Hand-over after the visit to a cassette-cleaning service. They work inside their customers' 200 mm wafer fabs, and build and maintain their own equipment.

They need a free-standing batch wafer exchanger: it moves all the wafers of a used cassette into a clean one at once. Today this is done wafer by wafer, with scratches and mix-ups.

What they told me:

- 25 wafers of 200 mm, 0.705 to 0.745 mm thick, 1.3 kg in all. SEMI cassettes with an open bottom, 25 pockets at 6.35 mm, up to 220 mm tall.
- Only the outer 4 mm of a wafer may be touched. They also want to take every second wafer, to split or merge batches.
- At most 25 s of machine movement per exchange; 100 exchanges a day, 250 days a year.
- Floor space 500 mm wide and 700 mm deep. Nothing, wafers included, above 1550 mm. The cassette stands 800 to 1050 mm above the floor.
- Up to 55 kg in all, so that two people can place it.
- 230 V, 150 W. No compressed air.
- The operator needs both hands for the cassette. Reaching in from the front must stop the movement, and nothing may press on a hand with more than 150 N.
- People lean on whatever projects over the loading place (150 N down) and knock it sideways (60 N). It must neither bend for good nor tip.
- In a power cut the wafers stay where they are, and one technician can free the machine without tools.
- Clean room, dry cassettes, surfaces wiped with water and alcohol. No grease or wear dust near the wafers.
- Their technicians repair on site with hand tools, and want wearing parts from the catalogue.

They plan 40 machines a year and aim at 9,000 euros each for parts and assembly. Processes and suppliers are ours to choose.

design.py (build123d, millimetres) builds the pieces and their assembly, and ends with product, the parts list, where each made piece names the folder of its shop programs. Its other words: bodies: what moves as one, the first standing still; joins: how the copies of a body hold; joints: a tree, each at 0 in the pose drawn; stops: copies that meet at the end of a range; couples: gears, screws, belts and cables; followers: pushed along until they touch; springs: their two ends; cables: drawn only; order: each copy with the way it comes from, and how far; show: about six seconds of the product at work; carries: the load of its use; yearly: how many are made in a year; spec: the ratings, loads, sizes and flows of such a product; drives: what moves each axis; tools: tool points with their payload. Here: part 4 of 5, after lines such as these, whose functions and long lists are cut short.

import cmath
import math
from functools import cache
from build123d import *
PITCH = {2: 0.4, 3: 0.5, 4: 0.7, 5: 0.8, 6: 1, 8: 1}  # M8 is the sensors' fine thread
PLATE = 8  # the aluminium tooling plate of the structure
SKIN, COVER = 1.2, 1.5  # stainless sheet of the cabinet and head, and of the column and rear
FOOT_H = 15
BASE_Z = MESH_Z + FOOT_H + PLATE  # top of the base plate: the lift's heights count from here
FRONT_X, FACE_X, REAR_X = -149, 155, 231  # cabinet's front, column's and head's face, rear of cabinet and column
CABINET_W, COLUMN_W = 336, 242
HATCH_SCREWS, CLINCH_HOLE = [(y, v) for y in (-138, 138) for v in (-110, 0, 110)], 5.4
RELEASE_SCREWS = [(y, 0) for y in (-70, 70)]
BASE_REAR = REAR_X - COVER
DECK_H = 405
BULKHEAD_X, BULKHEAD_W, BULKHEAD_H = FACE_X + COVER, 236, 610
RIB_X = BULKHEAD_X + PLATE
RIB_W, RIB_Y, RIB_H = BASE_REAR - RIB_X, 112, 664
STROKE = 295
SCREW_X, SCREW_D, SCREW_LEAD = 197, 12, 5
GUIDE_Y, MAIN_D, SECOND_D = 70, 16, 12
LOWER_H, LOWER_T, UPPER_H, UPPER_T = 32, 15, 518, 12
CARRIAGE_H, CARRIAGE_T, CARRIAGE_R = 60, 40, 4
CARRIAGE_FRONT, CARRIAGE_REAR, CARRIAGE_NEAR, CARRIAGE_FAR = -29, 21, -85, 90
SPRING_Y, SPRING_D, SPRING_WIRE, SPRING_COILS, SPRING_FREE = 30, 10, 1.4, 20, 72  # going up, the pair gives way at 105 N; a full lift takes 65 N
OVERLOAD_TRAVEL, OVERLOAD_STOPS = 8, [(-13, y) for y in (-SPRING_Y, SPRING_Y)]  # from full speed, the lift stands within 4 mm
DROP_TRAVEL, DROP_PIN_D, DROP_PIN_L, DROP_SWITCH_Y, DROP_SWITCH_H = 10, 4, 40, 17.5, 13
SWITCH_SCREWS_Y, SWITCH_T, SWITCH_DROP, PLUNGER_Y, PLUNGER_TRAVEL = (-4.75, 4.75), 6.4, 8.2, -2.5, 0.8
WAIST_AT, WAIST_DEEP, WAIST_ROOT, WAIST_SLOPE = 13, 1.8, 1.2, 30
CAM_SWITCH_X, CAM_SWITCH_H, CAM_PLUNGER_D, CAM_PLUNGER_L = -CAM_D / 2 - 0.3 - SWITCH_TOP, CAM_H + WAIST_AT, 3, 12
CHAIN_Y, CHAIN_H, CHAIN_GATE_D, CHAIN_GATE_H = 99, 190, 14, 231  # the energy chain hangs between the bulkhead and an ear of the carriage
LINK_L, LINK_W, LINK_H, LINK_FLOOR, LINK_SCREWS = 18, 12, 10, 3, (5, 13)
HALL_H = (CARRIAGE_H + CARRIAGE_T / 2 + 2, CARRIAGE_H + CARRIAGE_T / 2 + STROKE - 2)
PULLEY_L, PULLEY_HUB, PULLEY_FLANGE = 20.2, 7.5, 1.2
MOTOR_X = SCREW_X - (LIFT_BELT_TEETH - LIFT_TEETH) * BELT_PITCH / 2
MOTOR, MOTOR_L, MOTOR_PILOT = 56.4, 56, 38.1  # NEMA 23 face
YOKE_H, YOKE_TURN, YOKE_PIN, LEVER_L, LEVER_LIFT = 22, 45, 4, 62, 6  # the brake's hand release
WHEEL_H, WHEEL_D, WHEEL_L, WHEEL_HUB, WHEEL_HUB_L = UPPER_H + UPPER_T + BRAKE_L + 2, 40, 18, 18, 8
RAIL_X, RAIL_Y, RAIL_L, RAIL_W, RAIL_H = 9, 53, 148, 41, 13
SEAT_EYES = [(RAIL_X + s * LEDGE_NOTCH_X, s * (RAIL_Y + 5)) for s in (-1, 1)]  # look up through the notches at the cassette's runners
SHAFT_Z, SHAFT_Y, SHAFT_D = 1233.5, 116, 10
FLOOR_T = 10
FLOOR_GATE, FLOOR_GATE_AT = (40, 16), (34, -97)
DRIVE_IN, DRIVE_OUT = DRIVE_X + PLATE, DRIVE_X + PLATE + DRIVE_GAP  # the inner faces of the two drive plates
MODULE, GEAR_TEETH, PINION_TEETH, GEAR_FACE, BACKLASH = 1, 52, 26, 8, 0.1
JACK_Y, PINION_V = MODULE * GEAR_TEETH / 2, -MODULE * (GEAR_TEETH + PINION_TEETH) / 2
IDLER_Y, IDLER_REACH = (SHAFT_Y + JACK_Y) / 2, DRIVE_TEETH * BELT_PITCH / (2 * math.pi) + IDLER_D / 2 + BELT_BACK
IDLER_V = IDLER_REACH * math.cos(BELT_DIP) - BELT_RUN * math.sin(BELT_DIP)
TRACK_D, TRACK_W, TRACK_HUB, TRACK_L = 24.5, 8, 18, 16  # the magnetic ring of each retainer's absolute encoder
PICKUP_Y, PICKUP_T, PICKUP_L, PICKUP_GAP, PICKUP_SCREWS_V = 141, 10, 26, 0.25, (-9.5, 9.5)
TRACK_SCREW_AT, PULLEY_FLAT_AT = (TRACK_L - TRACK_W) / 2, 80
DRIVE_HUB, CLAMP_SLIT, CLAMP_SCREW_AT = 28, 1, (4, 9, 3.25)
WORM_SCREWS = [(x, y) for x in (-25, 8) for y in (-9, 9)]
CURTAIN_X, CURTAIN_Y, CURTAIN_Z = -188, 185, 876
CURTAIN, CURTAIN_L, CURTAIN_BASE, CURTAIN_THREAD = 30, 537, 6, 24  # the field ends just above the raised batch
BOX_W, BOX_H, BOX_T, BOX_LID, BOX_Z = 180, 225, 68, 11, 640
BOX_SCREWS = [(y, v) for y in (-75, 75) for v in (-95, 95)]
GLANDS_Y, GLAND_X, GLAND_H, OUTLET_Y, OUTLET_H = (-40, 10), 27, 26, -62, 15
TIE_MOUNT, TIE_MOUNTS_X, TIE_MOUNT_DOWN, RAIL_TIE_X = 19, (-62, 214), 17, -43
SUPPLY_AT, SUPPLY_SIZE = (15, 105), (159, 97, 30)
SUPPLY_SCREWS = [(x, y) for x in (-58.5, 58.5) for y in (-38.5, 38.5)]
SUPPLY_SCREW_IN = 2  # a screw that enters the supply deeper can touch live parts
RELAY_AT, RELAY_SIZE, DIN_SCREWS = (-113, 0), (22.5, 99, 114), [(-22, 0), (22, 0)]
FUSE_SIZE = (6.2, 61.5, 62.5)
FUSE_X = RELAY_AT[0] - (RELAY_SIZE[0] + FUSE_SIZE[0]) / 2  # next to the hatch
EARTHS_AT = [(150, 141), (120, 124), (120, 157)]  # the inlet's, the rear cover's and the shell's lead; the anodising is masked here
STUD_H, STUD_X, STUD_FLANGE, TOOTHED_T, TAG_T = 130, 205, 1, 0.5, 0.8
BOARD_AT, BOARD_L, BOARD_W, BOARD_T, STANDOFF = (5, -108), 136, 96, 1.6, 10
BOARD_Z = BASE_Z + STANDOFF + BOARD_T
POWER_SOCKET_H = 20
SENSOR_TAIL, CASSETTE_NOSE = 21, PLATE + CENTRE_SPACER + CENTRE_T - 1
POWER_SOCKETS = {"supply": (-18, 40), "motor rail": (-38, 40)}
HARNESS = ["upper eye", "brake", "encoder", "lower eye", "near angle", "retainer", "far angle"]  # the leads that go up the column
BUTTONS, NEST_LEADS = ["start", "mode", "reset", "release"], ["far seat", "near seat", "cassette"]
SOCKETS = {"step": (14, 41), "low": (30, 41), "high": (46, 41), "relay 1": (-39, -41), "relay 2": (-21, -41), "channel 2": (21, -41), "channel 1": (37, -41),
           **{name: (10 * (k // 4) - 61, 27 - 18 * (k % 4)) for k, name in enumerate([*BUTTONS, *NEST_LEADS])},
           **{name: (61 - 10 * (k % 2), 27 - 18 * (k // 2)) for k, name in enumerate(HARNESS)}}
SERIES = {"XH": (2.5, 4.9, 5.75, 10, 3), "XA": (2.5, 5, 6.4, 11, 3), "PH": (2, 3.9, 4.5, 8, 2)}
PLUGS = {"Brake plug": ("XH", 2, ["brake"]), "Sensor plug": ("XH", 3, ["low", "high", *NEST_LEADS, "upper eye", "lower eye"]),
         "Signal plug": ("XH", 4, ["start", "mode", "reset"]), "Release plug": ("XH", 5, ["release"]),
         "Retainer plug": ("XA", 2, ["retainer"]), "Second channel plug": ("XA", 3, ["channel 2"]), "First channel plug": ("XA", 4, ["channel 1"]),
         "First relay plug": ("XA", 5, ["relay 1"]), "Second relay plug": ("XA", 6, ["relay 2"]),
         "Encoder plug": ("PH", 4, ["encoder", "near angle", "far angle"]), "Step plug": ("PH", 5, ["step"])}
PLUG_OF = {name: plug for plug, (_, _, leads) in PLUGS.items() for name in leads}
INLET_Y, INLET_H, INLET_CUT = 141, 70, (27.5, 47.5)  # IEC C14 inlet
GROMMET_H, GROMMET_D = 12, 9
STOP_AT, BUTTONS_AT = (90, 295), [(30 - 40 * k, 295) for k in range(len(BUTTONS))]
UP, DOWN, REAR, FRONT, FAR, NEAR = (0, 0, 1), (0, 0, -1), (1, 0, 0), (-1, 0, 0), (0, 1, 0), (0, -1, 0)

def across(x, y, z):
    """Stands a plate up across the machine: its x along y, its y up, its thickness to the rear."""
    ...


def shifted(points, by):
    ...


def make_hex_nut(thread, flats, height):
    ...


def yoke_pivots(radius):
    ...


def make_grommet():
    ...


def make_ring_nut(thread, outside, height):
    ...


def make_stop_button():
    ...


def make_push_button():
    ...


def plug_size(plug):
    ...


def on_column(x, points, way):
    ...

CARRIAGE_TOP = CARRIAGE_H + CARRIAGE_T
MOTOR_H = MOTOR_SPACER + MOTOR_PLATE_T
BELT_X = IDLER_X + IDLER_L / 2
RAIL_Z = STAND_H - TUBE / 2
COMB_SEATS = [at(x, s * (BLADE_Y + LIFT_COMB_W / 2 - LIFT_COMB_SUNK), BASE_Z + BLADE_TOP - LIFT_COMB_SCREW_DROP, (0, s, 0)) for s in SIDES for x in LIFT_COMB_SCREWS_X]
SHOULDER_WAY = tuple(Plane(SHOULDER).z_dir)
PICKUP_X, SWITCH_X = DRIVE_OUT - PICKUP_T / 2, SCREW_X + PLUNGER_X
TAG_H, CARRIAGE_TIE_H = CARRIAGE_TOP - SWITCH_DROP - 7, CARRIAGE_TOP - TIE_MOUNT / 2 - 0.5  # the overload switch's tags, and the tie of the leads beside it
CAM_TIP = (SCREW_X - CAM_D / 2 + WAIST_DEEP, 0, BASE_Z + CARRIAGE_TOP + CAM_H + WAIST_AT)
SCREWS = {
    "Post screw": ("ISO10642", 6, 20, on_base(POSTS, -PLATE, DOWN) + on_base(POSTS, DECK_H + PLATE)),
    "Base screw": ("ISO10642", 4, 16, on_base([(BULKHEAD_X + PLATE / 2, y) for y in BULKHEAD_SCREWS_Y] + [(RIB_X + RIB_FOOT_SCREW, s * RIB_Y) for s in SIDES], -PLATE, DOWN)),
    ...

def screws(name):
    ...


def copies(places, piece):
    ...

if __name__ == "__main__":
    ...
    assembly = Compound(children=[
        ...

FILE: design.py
        across(REAR_X, OUTLET_Y, BASE_Z + GROMMET_H) * make_grommet(),  # Grommet-1
        *copies(on_column(FRONT_X, [STOP_AT], FRONT), make_stop_button()),  # Stop button
        *copies(on_column(FRONT_X + SKIN, [STOP_AT], FRONT), make_ring_nut(22, 29, 6)),  # Stop button nut
        *copies(on_column(FRONT_X, BUTTONS_AT, FRONT), make_push_button()),  # Push button
        *copies(on_column(FRONT_X + SKIN, BUTTONS_AT, REAR), make_hex_nut(19, 22, 2.5)),  # Push button nut
        *screws("Post screw"),  # Post screw
        *screws("Base screw"),  # Base screw
        *screws("Rib screw"),  # Rib screw
        *screws("Guide plate screw"),  # Guide plate screw
        *screws("Deck screw"),  # Deck screw
        *screws("Shell screw"),  # Shell screw
        *screws("Hatch screw"),  # Hatch screw
        *screws("Foot screw"),  # Foot screw
        *screws("Rear cover screw"),  # Rear cover screw
        *screws("Column screw"),  # Column screw
        *screws("Window screw"),  # Window screw
        *screws("Cap screw"),  # Cap screw
        *screws("Guide set screw"),  # Guide set screw
        *screws("Switch setting screw"),  # Switch setting screw
        *screws("Switch screw"),  # Switch screw
        *screws("Cam switch screw"),  # Cam switch screw
        *screws("Bracket screw"),  # Bracket screw
        *screws("Link screw"),  # Link screw
        *screws("Blade side screw"),  # Blade side screw
        *screws("Blade screw"),  # Blade screw
        *screws("Lifter comb screw"),  # Lifter comb screw
        *screws("Brake screw"),  # Brake screw
        *screws("Wheel set screw"),  # Wheel set screw
        *screws("Reader screw"),  # Reader screw
        *screws("Ring set screw"),  # Ring set screw
        *screws("Lift pulley set screw"),  # Lift pulley set screw
        *screws("Motor screw"),  # Motor screw
        *screws("Motor plate screw"),  # Motor plate screw
        *screws("Nest foot screw"),  # Nest foot screw
        *screws("Rail screw"),  # Rail screw
        *screws("Centre plate screw"),  # Centre plate screw
        *screws("Floor screw"),  # Floor screw
        *screws("Head front screw"),  # Head front screw
        *screws("Spacer front screw"),  # Spacer front screw
        *screws("Spacer rear screw"),  # Spacer rear screw
        *screws("Head edge screw"),  # Head edge screw
        *screws("Head side screw"),  # Head side screw
        *screws("Head cover screw"),  # Head cover screw
        *screws("Side bar screw"),  # Side bar screw
        *screws("Crossbar screw"),  # Crossbar screw
        *screws("End block screw"),  # End block screw
        *screws("Centre block screw"),  # Centre block screw
        *screws("Strip screw"),  # Strip screw
        *screws("Backing screw"),  # Backing screw
        *screws("Idler screw"),  # Idler screw
        *screws("Drive pulley set screw"),  # Drive pulley set screw
        *screws("Pulley clamp screw"),  # Pulley clamp screw
        *screws("Gear set screw"),  # Gear set screw
        *screws("Angle ring set screw"),  # Angle ring set screw
        *screws("Pinion set screw"),  # Pinion set screw
        *screws("Gear motor screw"),  # Gear motor screw
        *screws("Mount screw"),  # Mount screw
        *screws("Angle reader screw"),  # Angle reader screw
        *screws("Arm screw"),  # Arm screw
        *screws("Shoe screw"),  # Shoe screw
        *screws("Controller screw"),  # Controller screw
        *screws("Supply screw"),  # Supply screw
        *screws("Driver screw"),  # Driver screw
        *screws("DIN rail screw"),  # DIN rail screw
        *screws("Earth screw"),  # Earth screw
        *screws("Board screw"),  # Board screw
    ])


# ================================================================ the product
def made(name, material, finish, **more):
    return {name: {"folder": name.lower().replace(" ", "_"), "material": material, "finish": finish, **more}}


def bought(name, what, material, finish, grams, **more):
    return {name: {"bought": what, "material": material, "finish": finish, "grams": grams, **more}}


def thread(male, d, start, end, pitch=None):
    return {"male": male, "d": d, "pitch": pitch or PITCH[d], "from": list(start), "to": list(end)}


def tapped_holes(d, points, depth):
    return [thread(False, d, (x, y, 0), (x, y, depth)) for x, y in points]


def named(name, *numbers):
    return [f"{name}-{k}" for k in numbers]


def every(name, count):
    return named(name, *range(1, count + 1))


def all_screws(name):
    return every(name, len(SCREWS[name][3]))


def put(names, way=None, travel=40, **more):
    """A step of the assembly; a name without a number is that piece's first copy."""
    names = [n if n[-1].isdigit() or n[0] == "@" else n + "-1" for n in ([names] if isinstance(names, str) else names)]
    return {"put": names, **({"from": list(way), "travel": travel} if way else {}), **more}


def drive_in(name, *numbers, reach=10):
    """The steps that drive these screws, or all of that name, each along its own axis."""
    _, m, length, places = SCREWS[name]
    ways = {}
    for k in numbers or range(1, len(places) + 1):
        ways.setdefault(tuple(round(c, 6) + 0 for c in Plane(places[k - 1]).z_dir), []).append(f"{name}-{k}")
    return [put(names, way, length + reach) for way, names in ways.items()]


def group(name, *steps):
    return {"group": name, "steps": list(steps)}


def pairs(kind, firsts, seconds):
    """Joins of each first copy with its second, or with the only one."""
    seconds = [seconds] * len(firsts) if isinstance(seconds, str) else seconds
    return [[a, b, kind] for a, b in zip(firsts, seconds)]


def runs(d, corners, body="frame"):
    """The points of a cable along straight runs, with bends of a little over three diameters."""
    points, radius = [Vector(*c) for c in corners], 3.3 * d
    ways = [(b - a).normalized() for a, b in zip(points, points[1:])]
    through = [(points[0], ways[0])]
    for corner, before, after in zip(points[1:], ways, ways[1:]):
        tangent = radius * math.tan(math.radians(before.get_angle(after)) / 2)
        through += [(corner - before * tangent, before), (corner + after * tangent, after)]
    return [[body, list(p), list(way)] for p, way in through + [(points[-1], ways[-1])]]


def lead(d, colour, *corners, then=()):
    """A cable inside the machine; its corners' heights count from the base plate."""
    return {"d": d, "finish": f"{colour} plastic", "through": runs(d, raised(corners)) + list(then)}


def raised(corners):
    return [(x, y, BASE_Z + h) for x, y, h in corners]


def draped(d, *points):
    """A loose black cable through points, which points down at both ends."""
    points = [Vector(*p) for p in points]
    ways = [((b - a).normalized() + (c - b).normalized()).normalized() for a, b, c in zip(points, points[1:], points[2:])]
    return {"d": d, "finish": "black rubber", "through": [["frame", list(p), list(way)] for p, way in zip(points, [DOWN, *ways, DOWN])]}


def coil(first, last, z):
    """Spare cable on the stand behind the cabinet, clockwise from one eighth of a turn to another."""
    (x, y), (long, wide) = COIL_AT, COIL_R
    return [(x + (long + 3 * math.sin(k / 2)) * math.cos(k * math.pi / 4), y - wide * math.sin(k * math.pi / 4), z + COIL_RISE * (k - first) / 8) for k in range(first, last + 1)]


def under_curtain(side):
    """A curtain bar's cable, from its plug down to the stand's rail and back along it."""
    return [(x, side * y, z) for x, y, z in ((CURTAIN_X, CURTAIN_Y, CURTAIN_Z - 56), (-185, 185, 785), (-168, 188, 660), (-140, 196, 535), (-94, 203, 470),
                                             (RAIL_TIE_X, 203.5, RAIL_Z), (15, 202, 462), (70, 193, 472), (160, 181, 471))]


def from_plug(name, h):
    """A cable's start in its plug on the board, and the corner above it."""
    x, y = shifted([{**SOCKETS, **POWER_SOCKETS}[name]], BOARD_AT)[0]
    return (x, y, BOARD_Z - BASE_Z + (POWER_SOCKET_H if name in POWER_SOCKETS else plug_size(PLUG_OF[name])[2])), (x, y, h)


def from_relay(dx, y, h):
    """A cable's start in one of the safety relay's terminals, and the corner above it."""
    return (RELAY_AT[0] + dx, y, RELAY_SIZE[2] - 24), (RELAY_AT[0] + dx, y, h)


def from_supply(k, h):
    """A cable's start in the supply's terminal k from the middle, its way out from under the cover."""
    x, y, low = SUPPLY_AT[0] + SUPPLY_SIZE[0] / 2 - 8, SUPPLY_AT[1] + 9.5 * k, SUPPLY_SIZE[2] - 11
    return (x, y, low), (x + 24, y, low), (x + 24, y, h)


def to_the_front(name, h, x, top):
    """From a plug on the board forward to x, and up."""
    plug, over = from_plug(name, h)
    return [plug, over, (x, over[1], h), (x, over[1], top)]


def into_sensor(x, y, h):
    """The end of a lead that comes along at h, and goes up into a sensor under the deck."""
    return (x, y, h), (x, y, DECK_H - SENSOR_TAIL)


def up_the_column(name, top):
    """From the board through the bulkhead's gate and up its own lane, beside the near rib."""
    row, tier = divmod(HARNESS.index(name), 4)
    plug, over = from_plug(name, 34 + LANE * tier)
    x, y, h = SCREW_X + LANE * (1.5 - tier), FLOOR_GATE_AT[1] - LANE * row, 6 + LANE * tier
    return [plug, over, (81, over[1], over[2]), (111, y, over[2]), (119, y, over[2]), (155, y, h), (x, y, h), (x, y, top)]


def through_the_chain(name, side, *onward):
    """A safety channel's lead: from the board across the base, over through the bulkhead, down the energy chain, and along the carriage's rear."""
    (plug, over), y, h = from_plug(name, 46), CHAIN_Y + side * PAIR, CARRIAGE_TIE_H + side * PAIR
    (fixed_x, fixed_h), (moving_x, moving_h), front = *CHAIN_ENDS, BULKHEAD_X - TIED
    return lead(CORD, "yellow", plug, over, (over[0], y, over[2]), (front, y, over[2]), (front, y, CHAIN_GATE_H + 1), (fixed_x, y, CHAIN_GATE_H + 1), (fixed_x, y, fixed_h),
                then=runs(CORD, raised([(moving_x, y, moving_h), (moving_x, y, h), *onward]), "lifter"))


STEEL, ALU, AMBER = "stainless steel 304", "aluminium 6061-T6", "PPSU"
BRACKET = "mild steel S235"
BRUSHED, MIRROR, SATIN = "brushed stainless steel", "polished stainless steel", "aluminium"
BALL_SCREW_SET = "ball screw and nut 12 x 5, C7, thread 445 long, ends machined to order"
STEPPER_MOTOR = "NEMA stepper motor 23, 56 x 56, D shaft 8, 1.2 N m, 2.8 A"
WORM_MOTOR = "self-locking worm gear motor with plug, 24 V 0.65 A stalled, 30 rpm, 0.5 N m at 0.15 A, D shaft 6, 100 : 1, worm shaft led out to a hand knob"
CLINCH_STEEL = "age-hardened stainless steel A286"  # a clinch nut is harder than its 304 sheet
HOLDING_BRAKE = "spring-applied brake 1 N m, 24 V 9 W, bore 8, 56 x 32, with flange and hand release"
LIGHT_CURTAIN = "safety light curtain bar 24 V, 14 mm resolution, 500 mm field (emitter or receiver)"
MICROSWITCH = "pin plunger microswitch 20 x 10 x 6.4, 24 V 1 A, solder tags"
DROP_SWITCH = "plunger switch M6, one contact closed when pressed, 24 V 0.1 A, with its lead"
CAM_CONTACT = "sealed dome plunger switch 20 x 15 x 6.4, one NC contact with positive opening at 1.2 mm (IEC 60947-5-1 annex K), 24 V 1 A, with its lead"
IDLER = "smooth flanged idler pulley 20 for a 9 mm belt, bore 5, 14 wide, on sealed ball bearings"
EYE = "photoelectric sensor M8 x 1, {}, 24 V, NPN open collector"
SENSOR_THREAD = [thread(True, 8, (0, 0, 0), (0, 0, -7))]

pieces = {
    **made("Long rail", STEEL, BRUSHED), **made("Short rail", STEEL, BRUSHED), **made("Leg", STEEL, BRUSHED), **made("Outrigger", STEEL, BRUSHED),
    **made("End brace", STEEL, BRUSHED), **made("Middle brace", STEEL, BRUSHED), **made("Perforated top", STEEL, BRUSHED),
    **made("Near side", STEEL, BRUSHED), **made("Far side", STEEL, BRUSHED), **made("Front panel", STEEL, BRUSHED),
    **made("Rear cover", STEEL, BRUSHED), **made("Column cover", STEEL, MIRROR), **made("Column rear cover", STEEL, BRUSHED),
    **made("Hatch", STEEL, BRUSHED), **made("Release hatch", STEEL, BRUSHED), **made("Rating plate", "aluminium 5052-H32", SATIN), **made("Base plate", ALU, SATIN), **made("Post", ALU, SATIN),
    **made("Bulkhead", ALU, "black anodised aluminium"), **made("Column rib", ALU, "black anodised aluminium"), **made("Deck", ALU, "polished aluminium"),
    **made("Lower plate", ALU, SATIN), **made("Upper plate", ALU, SATIN), **made("Bearing cap", STEEL, BRUSHED),
    **made("Carriage", ALU, SATIN), **made("Guide sleeve", ALU, SATIN), **made("Nut plate", ALU, SATIN), **made("Cam sleeve", ALU, SATIN), **made("Switch bracket", STEEL, BRUSHED),
    **made("Overload spring", STEEL, "stainless steel"), **made("Drop spring", STEEL, "stainless steel"), **made("Blade", ALU, SATIN), **made("Lifter comb", AMBER, "#5c1f0e plastic"),
    **made("Motor plate", ALU, SATIN), **made("Nest plate", ALU, "polished aluminium"), **made("Nest foot", ALU, SATIN), **made("Rear nest foot", ALU, SATIN),
    **made("Nest rail", AMBER, "#7d431c plastic"), **made("Centre plate", ALU, "polished aluminium"),
    **made("Head floor", ALU, SATIN), **made("Head front", ALU, SATIN), **made("Near head side", STEEL, MIRROR), **made("Far head side", STEEL, MIRROR),
    **made("Head cover", STEEL, BRUSHED), **made("Head bush", "acetal (POM)", "white plastic"), **made("Side bar", STEEL, MIRROR),
    **made("Crossbar", STEEL, MIRROR), **made("End block", ALU, SATIN), **made("Centre block", "acetal (POM)", "white plastic"),
    **made("Retainer shaft", "stainless steel 303", "stainless steel"), **made("Jack shaft", "stainless steel 303", "stainless steel"),
    **made("Backing strip", STEEL, BRUSHED), **made("Clamp strip", STEEL, BRUSHED), **made("Fine comb", AMBER, "#d6a23e plastic"), **made("Long tooth comb", AMBER, "#d6a23e plastic"),
    **made("Drive plate", ALU, SATIN), **made("Drive spacer", ALU, SATIN), **made("Shaft collar", "stainless steel 303", "stainless steel"),
    **made("Gear", "brass C360", "brass"), **made("Pinion", "stainless steel 303", "stainless steel"),
    **made("Gear motor mount", STEEL, BRUSHED), **made("Curtain arm", BRACKET, "black paint"), **made("Curtain shoe", BRACKET, "black paint"),
    **made("Column window", "acrylic", "black plastic"), **made("Control board", "FR4", "green"),
    **{name: {"bought": f"{standard} M{m}x{length}", "finish": "stainless steel"} for name, (standard, m, length, _) in SCREWS.items()},
    **{f"{name} bearing {ring}": {"bought": f"BEARING {size}"} for name, size in (("Fixed", 6900), ("Drive", 6900), ("Top", 608)) for ring in ("inner", "outer")},
    "Bulkhead dowel": {"bought": "ISO2338 4x16"}, "Nest pin": {"bought": "ISO2338 4x20"}, "Drive dowel": {"bought": "ISO2338 3x12"},

    "Rib dowel": {"bought": "ISO2338 4x16"}, "Rear nest pin": {"bought": "ISO2338 5x20"}, "Spacer dowel": {"bought": "ISO2338 6x16"}, "Collar pin": {"bought": "ISO2338 3x20"},
    "Idler washer": {"bought": "ISO7089 M5"}, "Idler nut": {"bought": "ISO4032 M5"}, "Hatch nut": {"bought": "CLINCH M4", "material": CLINCH_STEEL, "finish": "stainless steel"},
    "Lifter comb washer": {"bought": "ISO7089 M3", "finish": "stainless steel"}, "Release hatch nut": {"bought": "CLINCH M4", "material": CLINCH_STEEL, "finish": "stainless steel"},
    "Lock nut": {"bought": "ISO4035 M10x1"}, "Earth nut": {"bought": "ISO4032 M4", "finish": "stainless steel"}, "Magnet": {"bought": "MAGNET 6x3"},
    "Motor washer": {"bought": "ISO7089 M4"}, "Rail washer": {"bought": "ISO7089 M4", "finish": "stainless steel"},
    **bought("Foot pad", "self-adhesive rubber pad 30 x 30 x 3", "rubber", "black rubber", 3),
    **bought("Rail screw", "slotted pan head screw ISO 1580 M4 x 16, stainless A2", "stainless steel 304", "stainless steel", 2.2, threads=[thread(True, 4, (0, 0, 0), (0, 0, -16))]),
    **bought("Foot", "rubber buffer mount 20 x 15 M5, stud 12 mm and tapped hole", "rubber on steel", "black rubber", 14,
             threads=[thread(True, 5, (0, 0, 0), (0, 0, 12)), thread(False, 5, (0, 0, -FOOT_H), (0, 0, 7 - FOOT_H))]),
    **bought("Foot washer", "large or penny washer ISO7093 M5, 15 x 1", "stainless steel 304", "stainless steel", 1.2),
    **bought("Ball screw", BALL_SCREW_SET, "bearing steel", "bright steel", 452, threads=[thread(True, 10, (0, 0, -22.5), (0, 0, -14), 1)]),
    **bought("Ball nut", BALL_SCREW_SET, "bearing steel", "grey steel", 137),
    **bought("Bearing spacer", "spacer ring 10 x 13.5 x 5", "steel", "steel", 2.5),
    **bought("Pulley spacer", "spacer ring 10 x 13.5 x 8", "steel", "steel", 4),
    **bought("Ring spacer", "spacer ring 10 x 13.5 x 1", "steel", "steel", 0.5),
    **bought("Idler wheel", IDLER, "aluminium 6061", SATIN, 12), **bought("Idler sleeve", IDLER, "bearing steel", "bright steel", 3),
    **bought("Idler spacer", "aluminium spacer, plain, M5 x 5", "aluminium", SATIN, 0.8),
    **bought("Main shaft", "hardened and ground stainless shaft 16 h6 x 495", "stainless steel 420", "ground steel", 780),
    **bought("Second shaft", "hardened and ground stainless shaft 12 h6 x 495", "stainless steel 420", "ground steel", 440),
    **bought("Buffer", "rubber buffer ring 16 x 26 x 12", "rubber", "black rubber", 5),
    **bought("Main liner", "flanged plastic bush 16 x 18 x 17", "bearing polymer", "cream plastic", 1.5),
    **bought("Second liner", "flanged plastic bush 12 x 14 x 15", "bearing polymer", "cream plastic", 1),
    **bought("End liner", "flanged plastic bush 10 x 12 x 7", "bearing polymer", "cream plastic", 0.6),
    **bought("Shoulder screw", "shoulder screw 6 x 60, M5, ISO 7379, 12.9", "alloy steel 12.9", "blackened steel", 17, threads=[thread(True, 5, (0, 0, 0), (0, 0, -9.5))]),
    **bought("Stop screw", "shoulder screw 6 x 16, M5, ISO 7379, 12.9", "alloy steel 12.9", "blackened steel", 7.5, threads=[thread(True, 5, (0, 0, 0), (0, 0, -9.5))]),
    **bought("Nut screw", "shoulder screw 4 x 40, M3, 12.9", "alloy steel 12.9", "blackened steel", 5.2, threads=[thread(True, 3, (0, 0, 0), (0, 0, -7))]),
    **bought("Nut stop screw", "shoulder screw 4 x 20, M3, 12.9", "alloy steel 12.9", "blackened steel", 3.2, threads=[thread(True, 3, (0, 0, 0), (0, 0, -7))]),
    **bought("Drop switch", DROP_SWITCH, "stainless steel 303", "stainless steel", 4, threads=[thread(True, 6, (0, 0, 0), (0, 0, 1 - PLATE))]),
    **bought("Drop plunger", DROP_SWITCH, "stainless steel 420", "ground steel", 0.1),
    **bought("Overload switch", MICROSWITCH, "pbt", "black plastic", 1.6), **bought("Switch plunger", MICROSWITCH, "pom", "red plastic", 0.1),
    **bought("Cam switch", CAM_CONTACT, "pbt", "black plastic", 3), **bought("Cam plunger", CAM_CONTACT, "pom", "red plastic", 0.1),
    **bought("Chain link", "end link of an energy chain 12 x 10, bend radius 25", "pa66", "black plastic", 1.3),
    **bought("Hall sensor", "Hall proximity switch M8 x 1, 24 V, NPN open collector", "nickel-plated brass", "nickel", 12, threads=SENSOR_THREAD),
    **bought("Cassette sensor", EYE.format("diffuse, wide beam, 100 mm"), "pbt", "black plastic", 12, threads=[thread(True, 8, (0, 0, 0), (0, 0, -CASSETTE_NOSE))]),
    # each is set to see a runner that stands on its ledge, 25 away, and not one that rides 1.5 higher, nor the rail's undercut at 30
    **bought("Seat sensor", EYE.format("background suppression, 7 to 30 mm, spot 2 mm"), "pbt", "black plastic", 10, threads=SENSOR_THREAD),
    # the wafers stand 80 to 232 away and face the beams squarely; the operator is beyond their range
    **bought("Wafer sensor", EYE.format("laser class 1, diffuse, 300 mm"), "pbt", "black plastic", 10, threads=SENSOR_THREAD),
    **bought("Angle ring", "magnetic ring 24.5 with master and vernier tracks, on a hub, bore 10", "aluminium 6061", "black", 14,
             threads=[thread(False, 4, (0, TRACK_HUB / 2, TRACK_SCREW_AT), (0, 5, TRACK_SCREW_AT))]),
    **bought("Angle reader", "absolute magnetic encoder reader, 5 V 50 mA, 0.1 degree, BiSS with check sum and error bit", "aluminium 6061", "black", 10,
             threads=tapped_holes(3, [(0, v) for v in PICKUP_SCREWS_V], PICKUP_T)),
    **bought("Brake", HOLDING_BRAKE, "mild steel S235", "black paint", 360),
    **bought("Brake rotor", HOLDING_BRAKE, "steel hub, lined disc", "black", 25),
    **bought("Brake lever", HOLDING_BRAKE, "mild steel S235", "zinc steel", 23),
    **bought("Hand wheel", "plain aluminium hand wheel 40 x 18, bore 8", "aluminium 6061", SATIN, 35,
             threads=[thread(False, 4, (WHEEL_HUB / 2, 0, WHEEL_HUB_L / 2), (4, 0, WHEEL_HUB_L / 2))]),
    **bought("Release thumb screw", "knurled thumb screw M4 x 8, low, head 16 x 3.5, DIN 653, stainless", "stainless steel 303", "stainless steel", 6, threads=[thread(True, 4, (0, 0, 0), (0, 0, -8))]),
    **bought("Key", "parallel key DIN6885 A 2 x 2 x 8", "steel C45", "steel", 0.2),
    **bought("Encoder ring", "magnetic encoder ring 32, bore 12", "mild steel S235", "blackened steel", 65, threads=[thread(False, 4, (11, 0, 14), (6, 0, 14))]),
    **bought("Encoder reader", "magnetic encoder reader, 5 V, 400 counts a turn", "zinc die casting", "zinc", 32),
    **bought("Lift pulley", "timing pulley HTD 3M, 24 teeth, 9 mm belt, bore 8", "aluminium 6061", SATIN, 14, threads=[thread(False, 4, (8, 0, PULLEY_HUB / 2), (4, 0, PULLEY_HUB / 2))]),
    **bought("Drive pulley", "timing pulley HTD 3M, 40 teeth, 9 mm belt, bore 10, one flange", "aluminium 6061", SATIN, 45, threads=[thread(False, 4, (14, 0, PULLEY_HUB / 2), (5, 0, PULLEY_HUB / 2))]),
    **bought("Clamp pulley", "timing pulley HTD 3M, 40 teeth, 9 mm belt, bore 10, one flange, slit clamp hub M3", "aluminium 6061", SATIN, 44,
             threads=[thread(False, 3, (-CLAMP_SLIT / 2, *CLAMP_SCREW_AT[1:]), (-10, *CLAMP_SCREW_AT[1:]))]),
    **bought("Lift belt", "timing belt round-tooth 3 mm, 9 wide, endless, 240 long, 80 teeth", "rubber", "black rubber", 5, flexible=True),
    **bought("Drive belt", "timing belt round-tooth 3 mm, 9 wide, endless, 306 long, 102 teeth", "rubber", "black rubber", 6, flexible=True),
    **bought("Stepper", STEPPER_MOTOR, "laminated steel", "black paint", 690),
    **bought("Stepper shaft", STEPPER_MOTOR, "stainless steel 303", "ground steel", 10),
    **bought("Gear motor", WORM_MOTOR, "zinc alloy", "zinc alloy", 147, threads=tapped_holes(3, WORM_SCREWS, -6)),
    **bought("Gear motor shaft", WORM_MOTOR, "steel", "steel", 9),
    **bought("Retainer knob", WORM_MOTOR, "aluminium 6061", SATIN, 12),
    **bought("Motor spacer", "aluminium spacer, plain, M4 x 25", "aluminium", SATIN, 4),
    **bought("Centre spacer", "aluminium spacer, plain, M3 x 15", "aluminium", SATIN, 1),
    **bought("Thumb screw", "knurled nylon thumb screw M4 x 10, with collar", "pa66", "white plastic", 2, threads=[thread(True, 4, (0, 0, 0), (0, 0, 10))]),
    **bought("Locating pin", "grooved pin ISO 8740 4 x 16, stainless", "stainless steel 303", "stainless steel", 1.6),
    **bought("Hole plug", "hole plug 20 mm, domed head 24", "pa66", "grey plastic", 1.5),
    **bought("Grommet", "rubber grommet that grips a 4 mm cable, for a 9 mm hole in a 1.5 mm panel", "rubber", "black rubber", 1.5, flexible=True),
    **bought("Tie mount", "self-adhesive cable tie mount 19 x 19", "abs", "#e6e2c0 plastic", 0.8),
    **bought("Cable tie", "nylon cable tie, 2.5 wide, trimmed", "pa66", "white plastic", 0.2, flexible=True),
    **bought("Harness tie", "nylon cable tie, 2.5 wide, trimmed", "pa66", "white plastic", 0.3, flexible=True),
    **bought("Lead tie", "nylon cable tie, 2.5 wide, trimmed", "pa66", "white plastic", 0.2, flexible=True),
    **bought("Curtain housing", LIGHT_CURTAIN, "aluminium", "#e8b80e paint", 525),
    **bought("Curtain optics", LIGHT_CURTAIN, "pc", "black plastic", 140, threads=[thread(True, CURTAIN_THREAD, (0, 0, 0), (0, 0, -18), 1.5)]),
    **bought("Curtain nut", "knurled ring nut M24 x 1.5", "pa6", "black plastic", 4, threads=[thread(False, CURTAIN_THREAD, (0, 0, 0), (0, 0, -12), 1.5)]),
    **bought("Curtain controller", "light curtain controller 24 V 10 W, two safety relay contacts, with glands", "steel", "#222428 paint", 1500, threads=tapped_holes(4, BOX_SCREWS, 9)),
    **bought("Supply", "enclosed power supply 24 V 150 W, 6.5 A, 159 x 97 x 30, with its terminal cover", "aluminium", SATIN, 480, threads=tapped_holes(3, SUPPLY_SCREWS, SUPPLY_SCREW_IN)),
    **bought("Stepper driver", "stepper driver 20 to 50 V, 1 to 4.2 A", "aluminium", "black paint", 280),
    **bought("DIN rail", "top-hat rail EN 60715 35 x 7.5, 60 long", "zinc steel", "zinc steel", 20),
    **bought("Safety relay", "safety relay 24 V, two channels that detect shorts to each other and to 0 V, 3 NO 6 A, monitored reset input to 0 V, plug-in terminals", "pa6", "yellow plastic", 180),
    **bought("Fuse terminal", "DIN rail fuse terminal 6.2 wide, with a 5 x 20 fuse T 3.15 A", "pa66", "grey plastic", 13),
    **bought("Earth tag", "ring terminal M4, blue", "copper", "tin", 1),
    **bought("Earth washer", "toothed lock washer M4, DIN 6798 A, stainless", "stainless steel", "stainless steel", 0.15),
    **bought("Earth stud", "weld stud M4 x 8, ISO 13918 PT, stainless A2", "stainless steel 304", "stainless steel", 0.9, threads=[thread(True, 4, (0, 0, 2), (0, 0, 8))]),
    **bought("Standoff", "brass board standoff M3 x 10 with stud", "brass", "brass", 2.2,
             threads=[thread(True, 3, (0, 0, 0), (0, 0, -6)), thread(False, 3, (0, 0, STANDOFF), (0, 0, STANDOFF - 6))]),
    **{plug: {"bought": f"keyed board header JST {series} {SERIES[series][0]} mm, {pins} pins, {SERIES[series][4]} A, with its crimp plug",
              "material": "pa66", "finish": "white plastic", "grams": pins * SERIES[series][0] / 10} for plug, (series, pins, _) in PLUGS.items()},
    **bought("Power plug", "keyed board header 5.08 mm, 2 pins, 12 A, with its screw plug", "pa66", "green plastic", 4),
    **bought("Mains inlet", "IEC appliance inlet with switch and fuse, C14, 250 V 4 A, snap-in", "pa6", "black plastic", 45),
    **bought("Stop button", "mushroom emergency stop button for a 22 mm hole, two NC contacts, 24 V 3 A", "pa6", "red plastic", 56, threads=[thread(True, 22, (0, 0, 0), (0, 0, -13), 1.5)]),
    **bought("Stop button nut", "fixing ring M22 x 1.5", "pa6", "grey plastic", 4, threads=[thread(False, 22, (0, 0, 0), (0, 0, -6), 1.5)]),
    **bought("Push button", "flush stainless push button for a 19 mm hole, one NO contact, 24 V 1 A, ring lamp 24 V, with its lead", "stainless steel", "stainless steel", 18, threads=[thread(True, 19, (0, 0, 0), (0, 0, -16), 1)]),
    **bought("Push button nut", "hex lock nut M19x1, 22 across flats, 2.5 high", "brass", "nickel", 3, threads=[thread(False, 19, (0, 0, 0), (0, 0, 2.5), 1)]),
}


def spindle(k):
    """What every spindle of the retainer drive carries; k counts from the near side."""
    return [*named("Drive bearing inner", k, k + 4), *(f"{name}-{k}" for name in ("Shaft collar", "Collar pin", "Pulley spacer")), PULLEYS[k - 1], PULLEY_SCREWS[k - 1]]


PULLEYS, PULLEY_SCREWS = [*every("Drive pulley", 3), "Clamp pulley-1"], [*all_screws("Drive pulley set screw"), "Pulley clamp screw-1"]


def retainer(k):
    return [*(f"{name}-{k}" for name in ("Retainer shaft", "Fine comb", "Long tooth comb", "Backing strip", "Clamp strip", "Angle ring", "Angle ring set screw", "Ring spacer")),
            *named("Backing screw", 2 * k - 1, 2 * k), *named("Strip screw", *range(4 * k - 3, 4 * k + 1))]


def jack(k):
    return [f"{name}-{k}" for name in ("Jack shaft", "Gear", "Gear set screw")]


bodies = {
    "frame": ["Base plate-1"],
    "lifter": ["Carriage-1", "Guide sleeve-1", "Second liner-1", "Overload switch-1", "Magnet-1", "Tie mount-9", "Lead tie-3", *every("Lifter comb washer", len(COMB_SEATS)),
               *(c for name in ("Main liner", "Overload spring", "Shoulder screw", "Stop screw", "Blade", "Lifter comb") for c in every(name, 2)),
               "Switch bracket-1", "Cam switch-1", "Chain link-2", *named("Link screw", 3, 4),
               *(c for name in ("Switch screw", "Cam switch screw", "Bracket screw", "Blade side screw", "Blade screw", "Lifter comb screw") for c in all_screws(name))],
    "sprung plate": ["Nut plate-1", "Switch setting screw-1", "Drop switch-1", *(c for name in ("Nut screw", "Nut stop screw", "Drop spring") for c in every(name, 2))],
    "nut": ["Ball nut-1", "Cam sleeve-1"], "plunger": ["Switch plunger-1"], "drop plunger": ["Drop plunger-1"], "cam plunger": ["Cam plunger-1"], "brake lever": ["Brake lever-1"],
    "lift screw": ["Ball screw-1", *every("Fixed bearing inner", 2), "Top bearing inner-1", "Bearing spacer-1", "Lock nut-1", "Lift pulley-1",
                   "Lift pulley set screw-1", "Brake rotor-1", "Key-1", "Encoder ring-1", "Ring set screw-1", "Hand wheel-1", "Wheel set screw-1"],
    "lift rotor": ["Stepper shaft-1", "Lift pulley-2", "Lift pulley set screw-2"],
    "near retainer": retainer(1) + spindle(1), "near jack": jack(1) + spindle(2), "far jack": jack(2) + spindle(3), "far retainer": retainer(2) + spindle(4),
    "retainer rotor": ["Gear motor shaft-1", "Pinion-1", "Pinion set screw-1"], "retainer knob": ["Retainer knob-1"], "near idler": ["Idler wheel-1"], "far idler": ["Idler wheel-2"],
}

BOARD_PLUGS = [c for plug, (_, _, leads) in PLUGS.items() for c in every(plug, len(leads))] + every("Power plug", len(POWER_SOCKETS))
SPINDLE_SHAFTS = ["Retainer shaft-1", "Jack shaft-1", "Jack shaft-2", "Retainer shaft-2"]
joins = [
    # the stand and the cabinet's seams are TIG welded and dressed
    *(j for rail in every("Long rail", 2) for j in pairs("weld", every("Short rail", 2), rail)),
    *pairs("weld", every("Leg", 4), named("Long rail", 1, 2, 1, 2)), *pairs("weld", every("Leg", 4), named("Short rail", 1, 1, 2, 2)),
    *pairs("weld", every("Leg", 4), named("End brace", 1, 1, 2, 2)), *pairs("weld", every("End brace", 2), "Middle brace-1"),
    *pairs("weld", every("Long rail", 2) + every("Short rail", 2), "Perforated top-1"), *pairs("weld", ["Near side-1", "Far side-1"], "Front panel-1"),
    *pairs("weld", every("Outrigger", 4), every("Leg", 4)), *pairs("glue", every("Foot pad", 4), every("Outrigger", 4)),
    *pairs("press", every("Hatch nut", len(HATCH_SCREWS)), "Front panel-1"),
    *pairs("press", every("Bulkhead dowel", 2), "Base plate-1"), *pairs("press", ["Nest pin-1", "Rear nest pin-1"], "Deck-1"),
    *pairs("press", every("Rib dowel", 2), every("Column rib", 2)), *pairs("press", every("Spacer dowel", 4), named("Drive spacer", 1, 1, 2, 2)),
    *pairs("press", every("Locating pin", 2), every("Nest rail", 2)), *pairs("weld", every("Earth stud", 2), ["Rear cover-1", "Far side-1"]),
    *pairs("press", every("Drive dowel", 2), "Head front-1"), *pairs("snap", every("Head bush", 2), "Head front-1"), *pairs("press", every("End liner", 2), every("End block", 2)),
    *pairs("press", every("Fixed bearing outer", 2), "Lower plate-1"), *pairs("press", ["Top bearing inner-1", "Key-1"], "Ball screw-1"),
    *pairs("press", every("Drive bearing inner", 4) + every("Collar pin", 4), 2 * SPINDLE_SHAFTS), *pairs("press", every("Buffer", 2), "Main shaft-1"),
    *pairs("press", ["Guide sleeve-1", "Second liner-1"], "Carriage-1"), *pairs("press", every("Main liner", 2), "Guide sleeve-1"),
    *pairs("press", every("Release hatch nut", len(RELEASE_SCREWS)), "Column rear cover-1"), *pairs("press", named("Release hatch nut", 3, 4), "Head cover-1"),
    ["Clamp pulley-1", "Retainer shaft-2", "clamp"],
    ["Magnet-1", "Carriage-1", "glue"], ["Cam sleeve-1", "Ball nut-1", "glue"], ["Rating plate-1", "Column cover-1", "glue"],
    *pairs("glue", every("Tie mount", 9), ["Near side-1", "Near side-1", *every("Long rail", 2), "Column rib-1", "Column rib-1", "Bulkhead-1", "Deck-1", "Carriage-1"]),
    *pairs("tie", every("Cable tie", 2) + every("Harness tie", 2) + every("Lead tie", 3), every("Tie mount", 9)[2:]),
    ["Hole plug-1", "Head cover-1", "snap"], *pairs("snap", ["Safety relay-1", "Fuse terminal-1"], "DIN rail-1"), *pairs("snap", ["Mains inlet-1", "Grommet-1"], "Rear cover-1"),
    # only each header is soldered; its plug pulls out, but the two are one piece here
    *pairs("solder", BOARD_PLUGS, "Control board-1"),
]


def hinge(name, place, axis, **more):
    return {"name": name, "type": "hinge", "on": "frame", "moves": name, "at": list(place), "axis": list(axis), **more}


joints = [
    {"name": "lift", "type": "slide", "on": "frame", "moves": "lifter", "at": [SCREW_X, GUIDE_Y, BASE_Z + CARRIAGE_H], "axis": list(UP), "range": [0, STROKE]},
    # when the rising combs meet an obstacle, the nut goes on alone against its springs and lets the switch go
    {"name": "overload", "type": "slide", "on": "lifter", "moves": "sprung plate", "at": [SCREW_X, SPRING_Y, BASE_Z + CARRIAGE_TOP], "axis": list(UP), "range": [0, OVERLOAD_TRAVEL]},
    # when the sinking combs meet one, the nut drops away from its plate and lets the drop switch go
    {"name": "drop", "type": "slide", "on": "sprung plate", "moves": "nut", "at": [SCREW_X, 0, BASE_Z + CARRIAGE_TOP], "axis": list(UP), "range": [-DROP_TRAVEL, 0]},
    {"name": "drop plunger", "type": "slide", "on": "sprung plate", "moves": "drop plunger", "at": [SCREW_X, DROP_SWITCH_Y, BASE_Z + CARRIAGE_TOP], "axis": list(UP), "range": [-PLUNGER_TRAVEL, 0]},
    {"name": "plunger", "type": "slide", "on": "lifter", "moves": "plunger", "at": [SWITCH_X, PLUNGER_Y, BASE_Z + CARRIAGE_TOP], "axis": list(UP), "range": [0, PLUNGER_TRAVEL]},
    # either way, a flank of the nut's sleeve drives the cam switch's plunger in
    {"name": "cam plunger", "type": "slide", "on": "lifter", "moves": "cam plunger", "at": list(CAM_TIP), "axis": list(REAR), "range": [-WAIST_DEEP, 0]},
    hinge("brake lever", (SCREW_X, 0, BASE_Z + UPPER_H + UPPER_T + YOKE_H), Plane(yoke_pivots(0)[0]).z_dir, range=[0, LEVER_LIFT], holds_by="hand"),
    hinge("lift screw", (SCREW_X, 0, BASE_Z + LOWER_H), UP), hinge("lift rotor", (MOTOR_X, 0, BASE_Z + MOTOR_H), UP),
    hinge("near retainer", (DRIVE_IN, -SHAFT_Y, SHAFT_Z), REAR, range=[-180, 180]), hinge("far retainer", (DRIVE_IN, SHAFT_Y, SHAFT_Z), REAR, range=[-180, 180]),
    hinge("near jack", (DRIVE_IN, -JACK_Y, SHAFT_Z), REAR), hinge("far jack", (DRIVE_IN, JACK_Y, SHAFT_Z), REAR),
    hinge("near idler", (BELT_X, -IDLER_Y, SHAFT_Z + IDLER_V), REAR), hinge("far idler", (BELT_X, IDLER_Y, SHAFT_Z + IDLER_V), REAR),
    hinge("retainer rotor", (DRIVE_OUT, JACK_Y, SHAFT_Z + PINION_V), REAR),
    # the worm gearing between this knob and the motor's output is inside the bought motor and isn't drawn, so here the knob turns alone
    hinge("retainer knob", (DRIVE_OUT + 12.5, JACK_Y - 14.5, SHAFT_Z + PINION_V), NEAR, range=[-180, 180], holds_by="hand"),
]

couples = [
    {"follows": "lift screw", "drive": "lift", "ratio": -360 / SCREW_LEAD, "between": ["Ball screw-1", "Ball nut-1"], "unit": True},
    {"follows": "lift rotor", "drive": "lift screw", "between": ["Lift pulley-2", "Lift pulley-1"], "belt": "Lift belt-1"},
    {"follows": "near jack", "drive": "near retainer", "between": ["Drive pulley-2", "Drive pulley-1"], "belt": "Drive belt-1"},
    {"follows": "far jack", "drive": "near jack", "ratio": -1, "between": ["Gear-2", "Gear-1"]},
    {"follows": "far retainer", "drive": "far jack", "between": ["Clamp pulley-1", "Drive pulley-3"], "belt": "Drive belt-2"},
    {"follows": "near idler", "drive": "near jack", "between": ["Idler wheel-1", "Drive pulley-2"], "belt": "Drive belt-1", "crossed": True},
    {"follows": "far idler", "drive": "far jack", "between": ["Idler wheel-2", "Drive pulley-3"], "belt": "Drive belt-2", "crossed": True},
    {"follows": "retainer rotor", "drive": "far jack", "ratio": -GEAR_TEETH / PINION_TEETH, "between": ["Pinion-1", "Gear-2"]},
]


def bearings(name, *numbers):
    return named(f"{name} bearing outer", *numbers) + named(f"{name} bearing inner", *numbers)


def spindle_steps(k):
    """A spindle's collar is pinned on the bench, and its front bearing is pressed up to it."""
    return group(f"spindle {k}", put(SPINDLE_SHAFTS[k - 1]), put(f"Shaft collar-{k}", REAR, 100), put(f"Collar pin-{k}", UP, 25), put(bearings("Drive", k), FRONT, 300))


# The lift's endless belt is hooked over its pulleys before the motor is screwed down
# The gears and angle rings are pushed up to the rear bearings and locked once the rear plate is tight: that takes out the end play, and strains no bearing.
# The clamp pulley is locked last, with both fine combs held upright by one straight edge; both encoders are zeroed there.
# Each blade is drawn onto its flank by the side screws, and back onto the groove's floor by the long ones, by turns.
# The lifter's combs are set along x to a gauge that stands on the nest's locating pins, and the retainers' combs to the same gauge, lifted.
order = [
    group("stand", put("Long rail"), put(every("Short rail", 2), FAR), put("Long rail-2", FAR), put("Perforated top", UP),
          put(every("Leg", 4), DOWN), put(every("End brace", 2), DOWN, 90), put("Middle brace", DOWN, 90), put(every("Outrigger", 4), DOWN), put(every("Foot pad", 4), DOWN),
          put("Tie mount-3", NEAR), put("Tie mount-4", FAR)),
    group("board", put("Control board"), put(BOARD_PLUGS, UP)),
    group("carriage", put("Carriage"), put("Guide sleeve", UP, 60), put(["Main liner-2", "Second liner"], UP), put("Main liner", DOWN),
          put("Magnet", FRONT), put(["Overload switch", "Switch plunger"], REAR), *drive_in("Switch screw"), put(["Tie mount-9", "Chain link-2"], REAR), *drive_in("Link screw", 3, 4),
          put("Lead tie-3", in_place="tied")),
    group("cam switch", put("Switch bracket"), put(["Cam switch", "Cam plunger"], FAR), *drive_in("Cam switch screw")),
    group("screw", put(["Ball screw", "Ball nut"]), put("Nut plate", UP, 500), put(every("Drop spring", 2), DOWN), put(every("Nut screw", 2) + every("Nut stop screw", 2), DOWN, 60),
          put(["Drop switch", "Drop plunger"], UP), *drive_in("Switch setting screw"), put("Cam sleeve", UP, 480)),
    group("upper plate", put("Upper plate"), put("Encoder reader", DOWN), *drive_in("Reader screw")),
    group("lift", put("Lower plate"), put(bearings("Fixed", 1), UP), put(bearings("Fixed", 2), UP), put("Bearing cap", UP), *drive_in("Cap screw"),
          put(["Main shaft", "Second shaft"], UP), *drive_in("Guide set screw", 1, 2), put("Buffer", UP, 500), put("@carriage", UP, 500),
          put("@screw", UP, 120), put(every("Overload spring", 2), UP), put(every("Shoulder screw", 2) + every("Stop screw", 2), UP, 80), put("@cam switch", FRONT), *drive_in("Bracket screw"),
          put("Bearing spacer", DOWN), put("Lock nut", DOWN), put("Lift pulley", DOWN), *drive_in("Lift pulley set screw", 1),
          put(["Buffer-2", "Encoder ring"], UP, 90), *drive_in("Ring set screw"), put(bearings("Top", 1), UP, 70), put("@upper plate", UP, 80),
          *drive_in("Guide set screw", 3, 4), put("Key", REAR), put(["Brake", "Brake rotor", "Brake lever"], UP, 60), *drive_in("Brake screw"), put("Hand wheel", UP), *drive_in("Wheel set screw")),
    group("lift motor", put("Motor plate"), put(["Stepper", "Stepper shaft"], UP), *drive_in("Motor screw"), put("Lift pulley-2", DOWN), *drive_in("Lift pulley set screw", 2)),
    group("deck", put("Deck"), put(["Nest pin", "Rear nest pin"], UP), put(["Cassette sensor", *every("Seat sensor", 2), "Tie mount-8"], DOWN), put("Lead tie-2", in_place="tied"),
          put(every("Centre spacer", 4), UP), put("Centre plate", UP), *drive_in("Centre plate screw")),
    group("nest", put("Nest plate"), put(["Nest foot", "Rear nest foot"], DOWN), *drive_in("Nest foot screw"), put(every("Nest rail", 2), UP),
          put("Locating pin-1", FAR, 20), put("Locating pin-2", NEAR, 20), put(every("Rail washer", 4), UP), *drive_in("Rail screw")),
    *(spindle_steps(k) for k in (1, 2, 3, 4)),
    *(group(f"spacer {k}", put(f"Drive spacer-{k}"), put(f"Spacer dowel-{2 * k - 1}", FRONT), put(f"Spacer dowel-{2 * k}", REAR)) for k in (1, 2)),
    group("gear motor", put("Gear motor mount"), put(["Gear motor", "Gear motor shaft", "Retainer knob"], REAR), *drive_in("Gear motor screw"), put("Pinion", FRONT), *drive_in("Pinion set screw")),
    group("rear drive plate", put("Drive plate-2"), put("@gear motor", DOWN), *drive_in("Mount screw")),
    group("head", put("Head front"), put(every("Head bush", 2), FRONT), put(every("Drive dowel", 2) + every("Wafer sensor", 2), REAR), put("Drive plate", REAR),
          put("@spacer 1", REAR), put("@spacer 2", REAR), *drive_in("Spacer front screw"), *(put(f"@spindle {k}", REAR, 300) for k in (1, 2, 3, 4)),
          put(["Gear", *every("Angle ring", 2)], REAR, 70), put(["Gear-2", *every("Ring spacer", 2)], REAR, 70), put(bearings("Drive", 5, 6, 7, 8), REAR), put("@rear drive plate", REAR, 70), *drive_in("Spacer rear screw"),
          *drive_in("Gear set screw"), *drive_in("Angle ring set screw"), put("Angle reader", NEAR), put("Angle reader-2", FAR), *drive_in("Angle reader screw"),
          put(every("Pulley spacer", 4), REAR), put(PULLEYS, REAR), *drive_in("Drive pulley set screw"), put(every("Drive belt", 2), REAR),
          put(every("Idler spacer", 2), UP), put(every("Idler wheel", 2) + every("Idler sleeve", 2), UP), *drive_in("Idler screw"),
          put(every("Idler washer", 2), FRONT, 15), put(every("Idler nut", 2), FRONT, 15),
          put(every("Backing strip", 2), NEAR), *drive_in("Backing screw"), put(every("Fine comb", 2), UP), put(every("Long tooth comb", 2), DOWN),
          put(every("Clamp strip", 2), FAR), *drive_in("Strip screw"), *drive_in("Pulley clamp screw")),
    group("guard frame", put("Crossbar"), put([*every("End block", 2), "Centre block"], REAR), put(every("End liner", 2), REAR), *drive_in("End block screw"),
          *drive_in("Centre block screw"), put("Side bar", NEAR), put("Side bar-2", FAR), *drive_in("Crossbar screw")),
    group("shell", put("Front panel"), put(every("Hatch nut", len(HATCH_SCREWS)), REAR), put("Near side", (1, -1, 0)), put("Far side", (1, 1, 0)),
          put(["Stop button", *every("Push button", len(BUTTONS))], FRONT, 60), put(["Stop button nut", *every("Push button nut", len(BUTTONS))], REAR, 60),
          put(every("Tie mount", 2), SHOULDER_WAY),
          *(put(name, NEAR) for name in ("Earth stud-2", "Earth washer-5", "Earth tag-5", "Earth nut-2"))),
    group("rear cover", put("Rear cover"), *(put(name, FRONT) for name in ("Earth stud-1", "Earth washer-4", "Earth tag-4", "Earth nut-1")),
          put(["Mains inlet", "Grommet", "Curtain controller"], REAR), *drive_in("Controller screw")),
    group("column rear cover", put("Column rear cover"), put(every("Release hatch nut", 2), FRONT), put("Release hatch", REAR), put(every("Release thumb screw", 2), REAR, 20)),
    group("head cover", put("Head cover"), put("Hole plug", DOWN), put(named("Release hatch nut", 3, 4), FRONT), put("Release hatch-2", REAR),
          put(named("Release thumb screw", 3, 4), REAR, 20)),
    group("machine", put("Base plate"), put(every("Foot", 4), DOWN), put(every("Bulkhead dowel", 2), UP),
          put(["Supply", "Stepper driver", "DIN rail", *every("Earth washer", 3), *every("Standoff", 6)], UP), put(every("Earth tag", 3), UP), *drive_in("Supply screw"), *drive_in("Driver screw"),
          *drive_in("DIN rail screw"), *drive_in("Earth screw"), put("@board", UP), *drive_in("Board screw"),
          put("Bulkhead", UP), put(every("Column rib", 2), REAR), *drive_in("Rib screw"), *drive_in("Base screw"), put(named("Tie mount", 5, 6), FAR),
          put("Tie mount-7", FRONT), put("Chain link", REAR), *drive_in("Link screw", 1, 2), put([*every("Harness tie", 2), "Lead tie-1"], in_place="tied"),
          put("Column window", REAR), *drive_in("Window screw"), put("@lift", REAR, 90), *drive_in("Guide plate screw"), put(every("Hall sensor", 2), FRONT),
          put(every("Motor spacer", 4), UP), put("@lift motor", UP, 60), put("Lift belt", in_place="threaded"), put(every("Motor washer", 4), UP), *drive_in("Motor plate screw"),
          put(every("Blade", 2), FRONT), *drive_in("Blade side screw", reach=70), *drive_in("Blade screw"), put(every("Lifter comb", 2), UP), put(named("Lifter comb washer", 1, 2, 3), NEAR),
          put(named("Lifter comb washer", 4, 5, 6), FAR), *drive_in("Lifter comb screw"), put("Safety relay", UP), put("Fuse terminal", UP),
          put(every("Post", 2), UP), *drive_in("Post screw", 1, 2), put("@deck", UP, 60), *drive_in("Deck screw"), *drive_in("Post screw", 3, 4),
          put("Column cover", UP, 230), *drive_in("Column screw"), put("Rating plate", FRONT),
          put(every("Rib dowel", 2), UP), put("Head floor", UP), *drive_in("Floor screw"), put("@head", FRONT, 150), *drive_in("Head front screw"),
          put("Near head side", NEAR), put("Far head side", FAR), *drive_in("Head edge screw"), *drive_in("Head side screw"),
          put("@guard frame", FRONT, 130), *drive_in("Side bar screw"), put("@shell", FRONT, 420), *drive_in("Shell screw"),
          put("Hatch", FRONT), *drive_in("Hatch screw"),  # the buttons' leads are plugged in through its opening first
          put("@rear cover", REAR, 60), put("@column rear cover", REAR), *drive_in("Rear cover screw"), put("@head cover", REAR, 150), *drive_in("Head cover screw"),
          put(every("Curtain arm", 2), UP), *drive_in("Arm screw"), put(every("Curtain shoe", 2), FRONT), *drive_in("Shoe screw"),
          put(every("Curtain housing", 2) + every("Curtain optics", 2), UP, 70), put(every("Curtain nut", 2), DOWN, 70),
          put("@nest", UP), put("Thumb screw", FRONT, 15), put("Thumb screw-2", REAR, 15)),
    put("@stand"), put("@machine", UP, 100), put(every("Foot washer", 4), DOWN), *drive_in("Foot screw"), put(every("Cable tie", 2), in_place="tied"),
]

LANE, CORD = 4, 3  # pitch and diameter of the sensor leads
COIL_AT, COIL_R, COIL_RISE = (367, 85), (48, 80), 14
SHAFT_H, FLOOR_H = SHAFT_Z - BASE_Z, RIB_H + FLOOR_T
INLET_X, GLAND_TOP = REAR_X - 24, BOX_Z + BOX_H / 2 - 1.5 + GLAND_H
DROP_TOP = CARRIAGE_TOP + PLATE + DROP_SWITCH_H
HALL_X, TIED = BULKHEAD_X - SENSOR_TAIL, 5.6  # a tied lead lies this far off its wall
LEAD_X, BARREL_L, BARREL_H = SCREW_X + CARRIAGE_REAR + TIED, 18, TOOTHED_T + 2.5
PAIR = (CORD + 0.2) / 2  # the two safety channels' leads lie side by side, each this far from the chain's middle
CHAIN_ENDS = [(RIB_X + LINK_FLOOR + 3.5, CHAIN_H), (LEAD_X, CARRIAGE_H - 24)]  # where its bow starts and ends
CAM_LEAD_X, CAM_LEAD_H, SPLICE = SCREW_X + CAM_SWITCH_X - 3.5, CARRIAGE_TOP + 12, (LEAD_X, 30, CARRIAGE_TIE_H - PAIR)
TAG_ENDS = [(x + BARREL_L, y, BARREL_H) for x, y in EARTHS_AT]
COVER_TAG_X, SHELL_TAG_Y = BASE_REAR - STUD_FLANGE - BARREL_H, CABINET_W / 2 - SKIN - STUD_FLANGE - BARREL_H
FUSE_Y, FUSE_H = FUSE_SIZE[1] / 2 - 6, FUSE_SIZE[2] - 24

# Mains, 230 V 1 A: inlet (switch, fuse) -> supply. Earth -> the supply, and the base plate's own screw; from the plate -> the rear cover's and the shell's studs.
# 24 V logic rail from the supply -> control board (fuse 1.5 A), which makes 5 V 0.5 A for its chip and the three encoders.
# 24 V motor rail from the supply -> fuse terminal (3.15 A) -> the safety relay's coil, and its 6 A contacts -> stepper driver (1.2 A),
#   and -> the board's retainer bridge (limited to 0.29 A, which spares the gears in a jam) and brake output (0.4 A). Each 24 V cable has its 0 V core too, drawn as one
# Safety relay, channel 1: overload switch, drop switch, the board's arming relay, a contact of the stop button, one of the curtain controller.
#   Channel 2: cam switch, then the second contacts of those three. Each channel has its own lead, with every core in a screen that is on 0 V at the board:
#   a crushed lead shorts to it, and trips the relay. When the relay drops, both motors lose their power, the brake closes and the worm holds the retainers.
#   The chip then opens its arming relay for a second, so that both channels have been open; only the reset button, which is wired straight to the relay, closes it again.
# Backing off: the release button feeds two relays on the board, which the chip must allow and the lift's direction line picks. Downward, one bridges the overload
#   and cam switches; upward, the other the drop and cam switches. So the switch that guards the way of travel is never bridged. With release held and reset pressed,
#   the lift creeps away from the obstacle at 2 mm/s, for 5 s at each fresh press. No cycle starts while the button is held, a bridge is off its rest, or the channels differ.
# The first run after switching on proves all three switches: the empty lifter creeps onto each buffer until both channels have opened, and is backed off.
# Without power: take off the release hatch, hold the hand wheel, lift the brake's lever, and wind the lifter clear, 5 mm a turn.
#   To free a held batch, wind the lifter up under it first; then 36 turns of the knob behind the head's hatch open the retainers.
# Stepper <- stepper driver <- the board's step, direction and enable. Gear motor <- the board's bridge. Brake <- the board's transistor.
# Board's inputs: the lift's encoder, both retainers' absolute encoders, two Hall sensors, cassette sensor, two seat sensors, two wafer sensors,
#   start, mode and release buttons, each of the three switches, the rest contact of each bridge, and the safety relay's state.
#   The lift moves wafers only while both seat sensors see the cassette. It leaves a batch only while each retainer's own encoder reads that shaft's hold angle
#   within 0.5 degrees, and passes one between the combs only while each reads open; a dead reader or a broken lead fails the check sum, and is no angle.
# Buttons' lamps (10 mA each) <- the board's transistors: start = ready, mode = every second wafer, reset = the relay has dropped, release = a switch has tripped.
# Curtain emitter and receiver <- curtain controller <- 24 V from the safety relay's terminals, in the cable of its outputs.
cables = [
    lead(2.6, "brown", *from_supply(3, 84), (150, INLET_Y + 7, 84), (INLET_X, INLET_Y + 7, 84)),
    lead(2.6, "blue", *from_supply(2, 76), (150, INLET_Y - 7, 76), (INLET_X, INLET_Y - 7, 76)),
    lead(2.6, "green", *from_supply(1, 62), (150, INLET_Y, 62), (INLET_X, INLET_Y, 62)),
    lead(2.6, "green", TAG_ENDS[0], (185, INLET_Y, BARREL_H), (185, INLET_Y, 54), (INLET_X, INLET_Y, 54)),
    lead(2.6, "green", TAG_ENDS[1], (195, EARTHS_AT[1][1], BARREL_H), (195, EARTHS_AT[1][1], 101), (COVER_TAG_X, INLET_Y, 101), (COVER_TAG_X, INLET_Y, STUD_H - BARREL_L)),
    lead(2.6, "green", TAG_ENDS[2], (165, EARTHS_AT[2][1], BARREL_H), (165, SHELL_TAG_Y, STUD_H), (STUD_X - BARREL_L, SHELL_TAG_Y, STUD_H)),

    lead(4, "red", *from_supply(-3, 53), (58, 55, 53), (58, -50, 53), (10, -50, 53), *from_plug("supply", 53)[::-1]),
    lead(4, "red", *from_supply(-2, 80), (FUSE_X, 86, 80), (FUSE_X, FUSE_Y, 80), (FUSE_X, FUSE_Y, FUSE_H)),
    lead(4, "red", (FUSE_X, -FUSE_Y, FUSE_H), (FUSE_X, -FUSE_Y, 132), *from_relay(5, 42, 132)[::-1]),
    lead(4, "red", *from_relay(7, -39, 112), (-76, -24, 112), (-58, -29, 50), (-58, -29, 23)),
    lead(4, "red", *from_relay(7, -46, 106), (-70, -55, 106), *from_plug("motor rail", 106)[::-1]),
    lead(4, "yellow", *from_relay(-5, 42, 150), (FRONT_X + 38, STOP_AT[0], 200), (FRONT_X + 38, STOP_AT[0], STOP_AT[1] - 7.5)),
    lead(4, "black", (REAR_X + GLAND_X, OUTLET_Y, BOX_Z - BOX_H / 2 + 1.5 - OUTLET_H - BASE_Z), (REAR_X + GLAND_X, OUTLET_Y, GROMMET_H), (215, OUTLET_Y, GROMMET_H),
         (185, -74, GROMMET_H), (145, -74, GROMMET_H), (110, -53, 3), (-82, -53, 3), (RELAY_AT[0], -78, 3), (RELAY_AT[0], -78, 112), *from_relay(0, -46, 112)[::-1]),
    *(lead(CORD, "grey", *from_plug(name, h), (RELAY_AT[0] + dx, from_plug(name, h)[1][1], h), *from_relay(dx, -39, h)[::-1]) for name, dx, h in (("relay 1", -7, 124), ("relay 2", 0, 130))),
    lead(CORD, "grey", *from_plug("step", 42), (19, -31.5, 42), (19, -31.5, 23)),
    lead(4.5, "black", (-38, -31.5, 23), (-38, -31.5, 45), (0, 0, 60), (50, 0, MOTOR_H + MOTOR_L - 8), (MOTOR_X - MOTOR / 2 - 6, 0, MOTOR_H + MOTOR_L - 8)),
    *(lead(CORD, "grey", *to_the_front(name, 60, -103, 170), (-103, y, 240), (-103, y, h), (FRONT_X + 30, y, h)) for name, (y, h) in zip(BUTTONS, BUTTONS_AT)),
    lead(CORD, "grey", *to_the_front("far seat", 72, -96, 345), (-96, SEAT_EYES[1][1], 345), *into_sensor(*SEAT_EYES[1], 345)),
    lead(CORD, "grey", *to_the_front("near seat", 72, -96, 356), *into_sensor(*SEAT_EYES[0], 356)),
    lead(CORD, "grey", *to_the_front("cassette", 72, -96, 368), (-96, 0, 368), (-96, 0, DECK_H - TIED), (-25, 0, DECK_H - TIED), (-25, 0, 368), *into_sensor(RAIL_X, 0, 368)),
    lead(CORD, "grey", *from_plug("high", 66), (153, -86, 66), (153, -86, 300), (118, -GUIDE_Y, 340), (118, -GUIDE_Y, HALL_H[1]), (HALL_X, -GUIDE_Y, HALL_H[1])),
    lead(CORD, "grey", *from_plug("low", HALL_H[0]), (110, -GUIDE_Y, HALL_H[0]), (HALL_X, -GUIDE_Y, HALL_H[0])),
    through_the_chain("channel 1", -1, SPLICE),
    through_the_chain("channel 2", 1, (LEAD_X, 50, CARRIAGE_TIE_H + PAIR), (LEAD_X, 50, CAM_LEAD_H), (CAM_LEAD_X, 50, CAM_LEAD_H), (CAM_LEAD_X, 0, CAM_LEAD_H),
                      (CAM_LEAD_X, 0, CARRIAGE_TOP + CAM_SWITCH_H - 10)),
    # the energy chain, 260 long between its end links, is drawn round
    {"d": 8.5, "finish": "black plastic", "through": [["frame", [CHAIN_ENDS[0][0], CHAIN_Y, BASE_Z + CHAIN_H], list(DOWN)],
                                                      *runs(8.5, raised([(LEAD_X, CHAIN_Y, h) for h in (CHAIN_ENDS[1][1], CARRIAGE_H)]), "lifter")]},
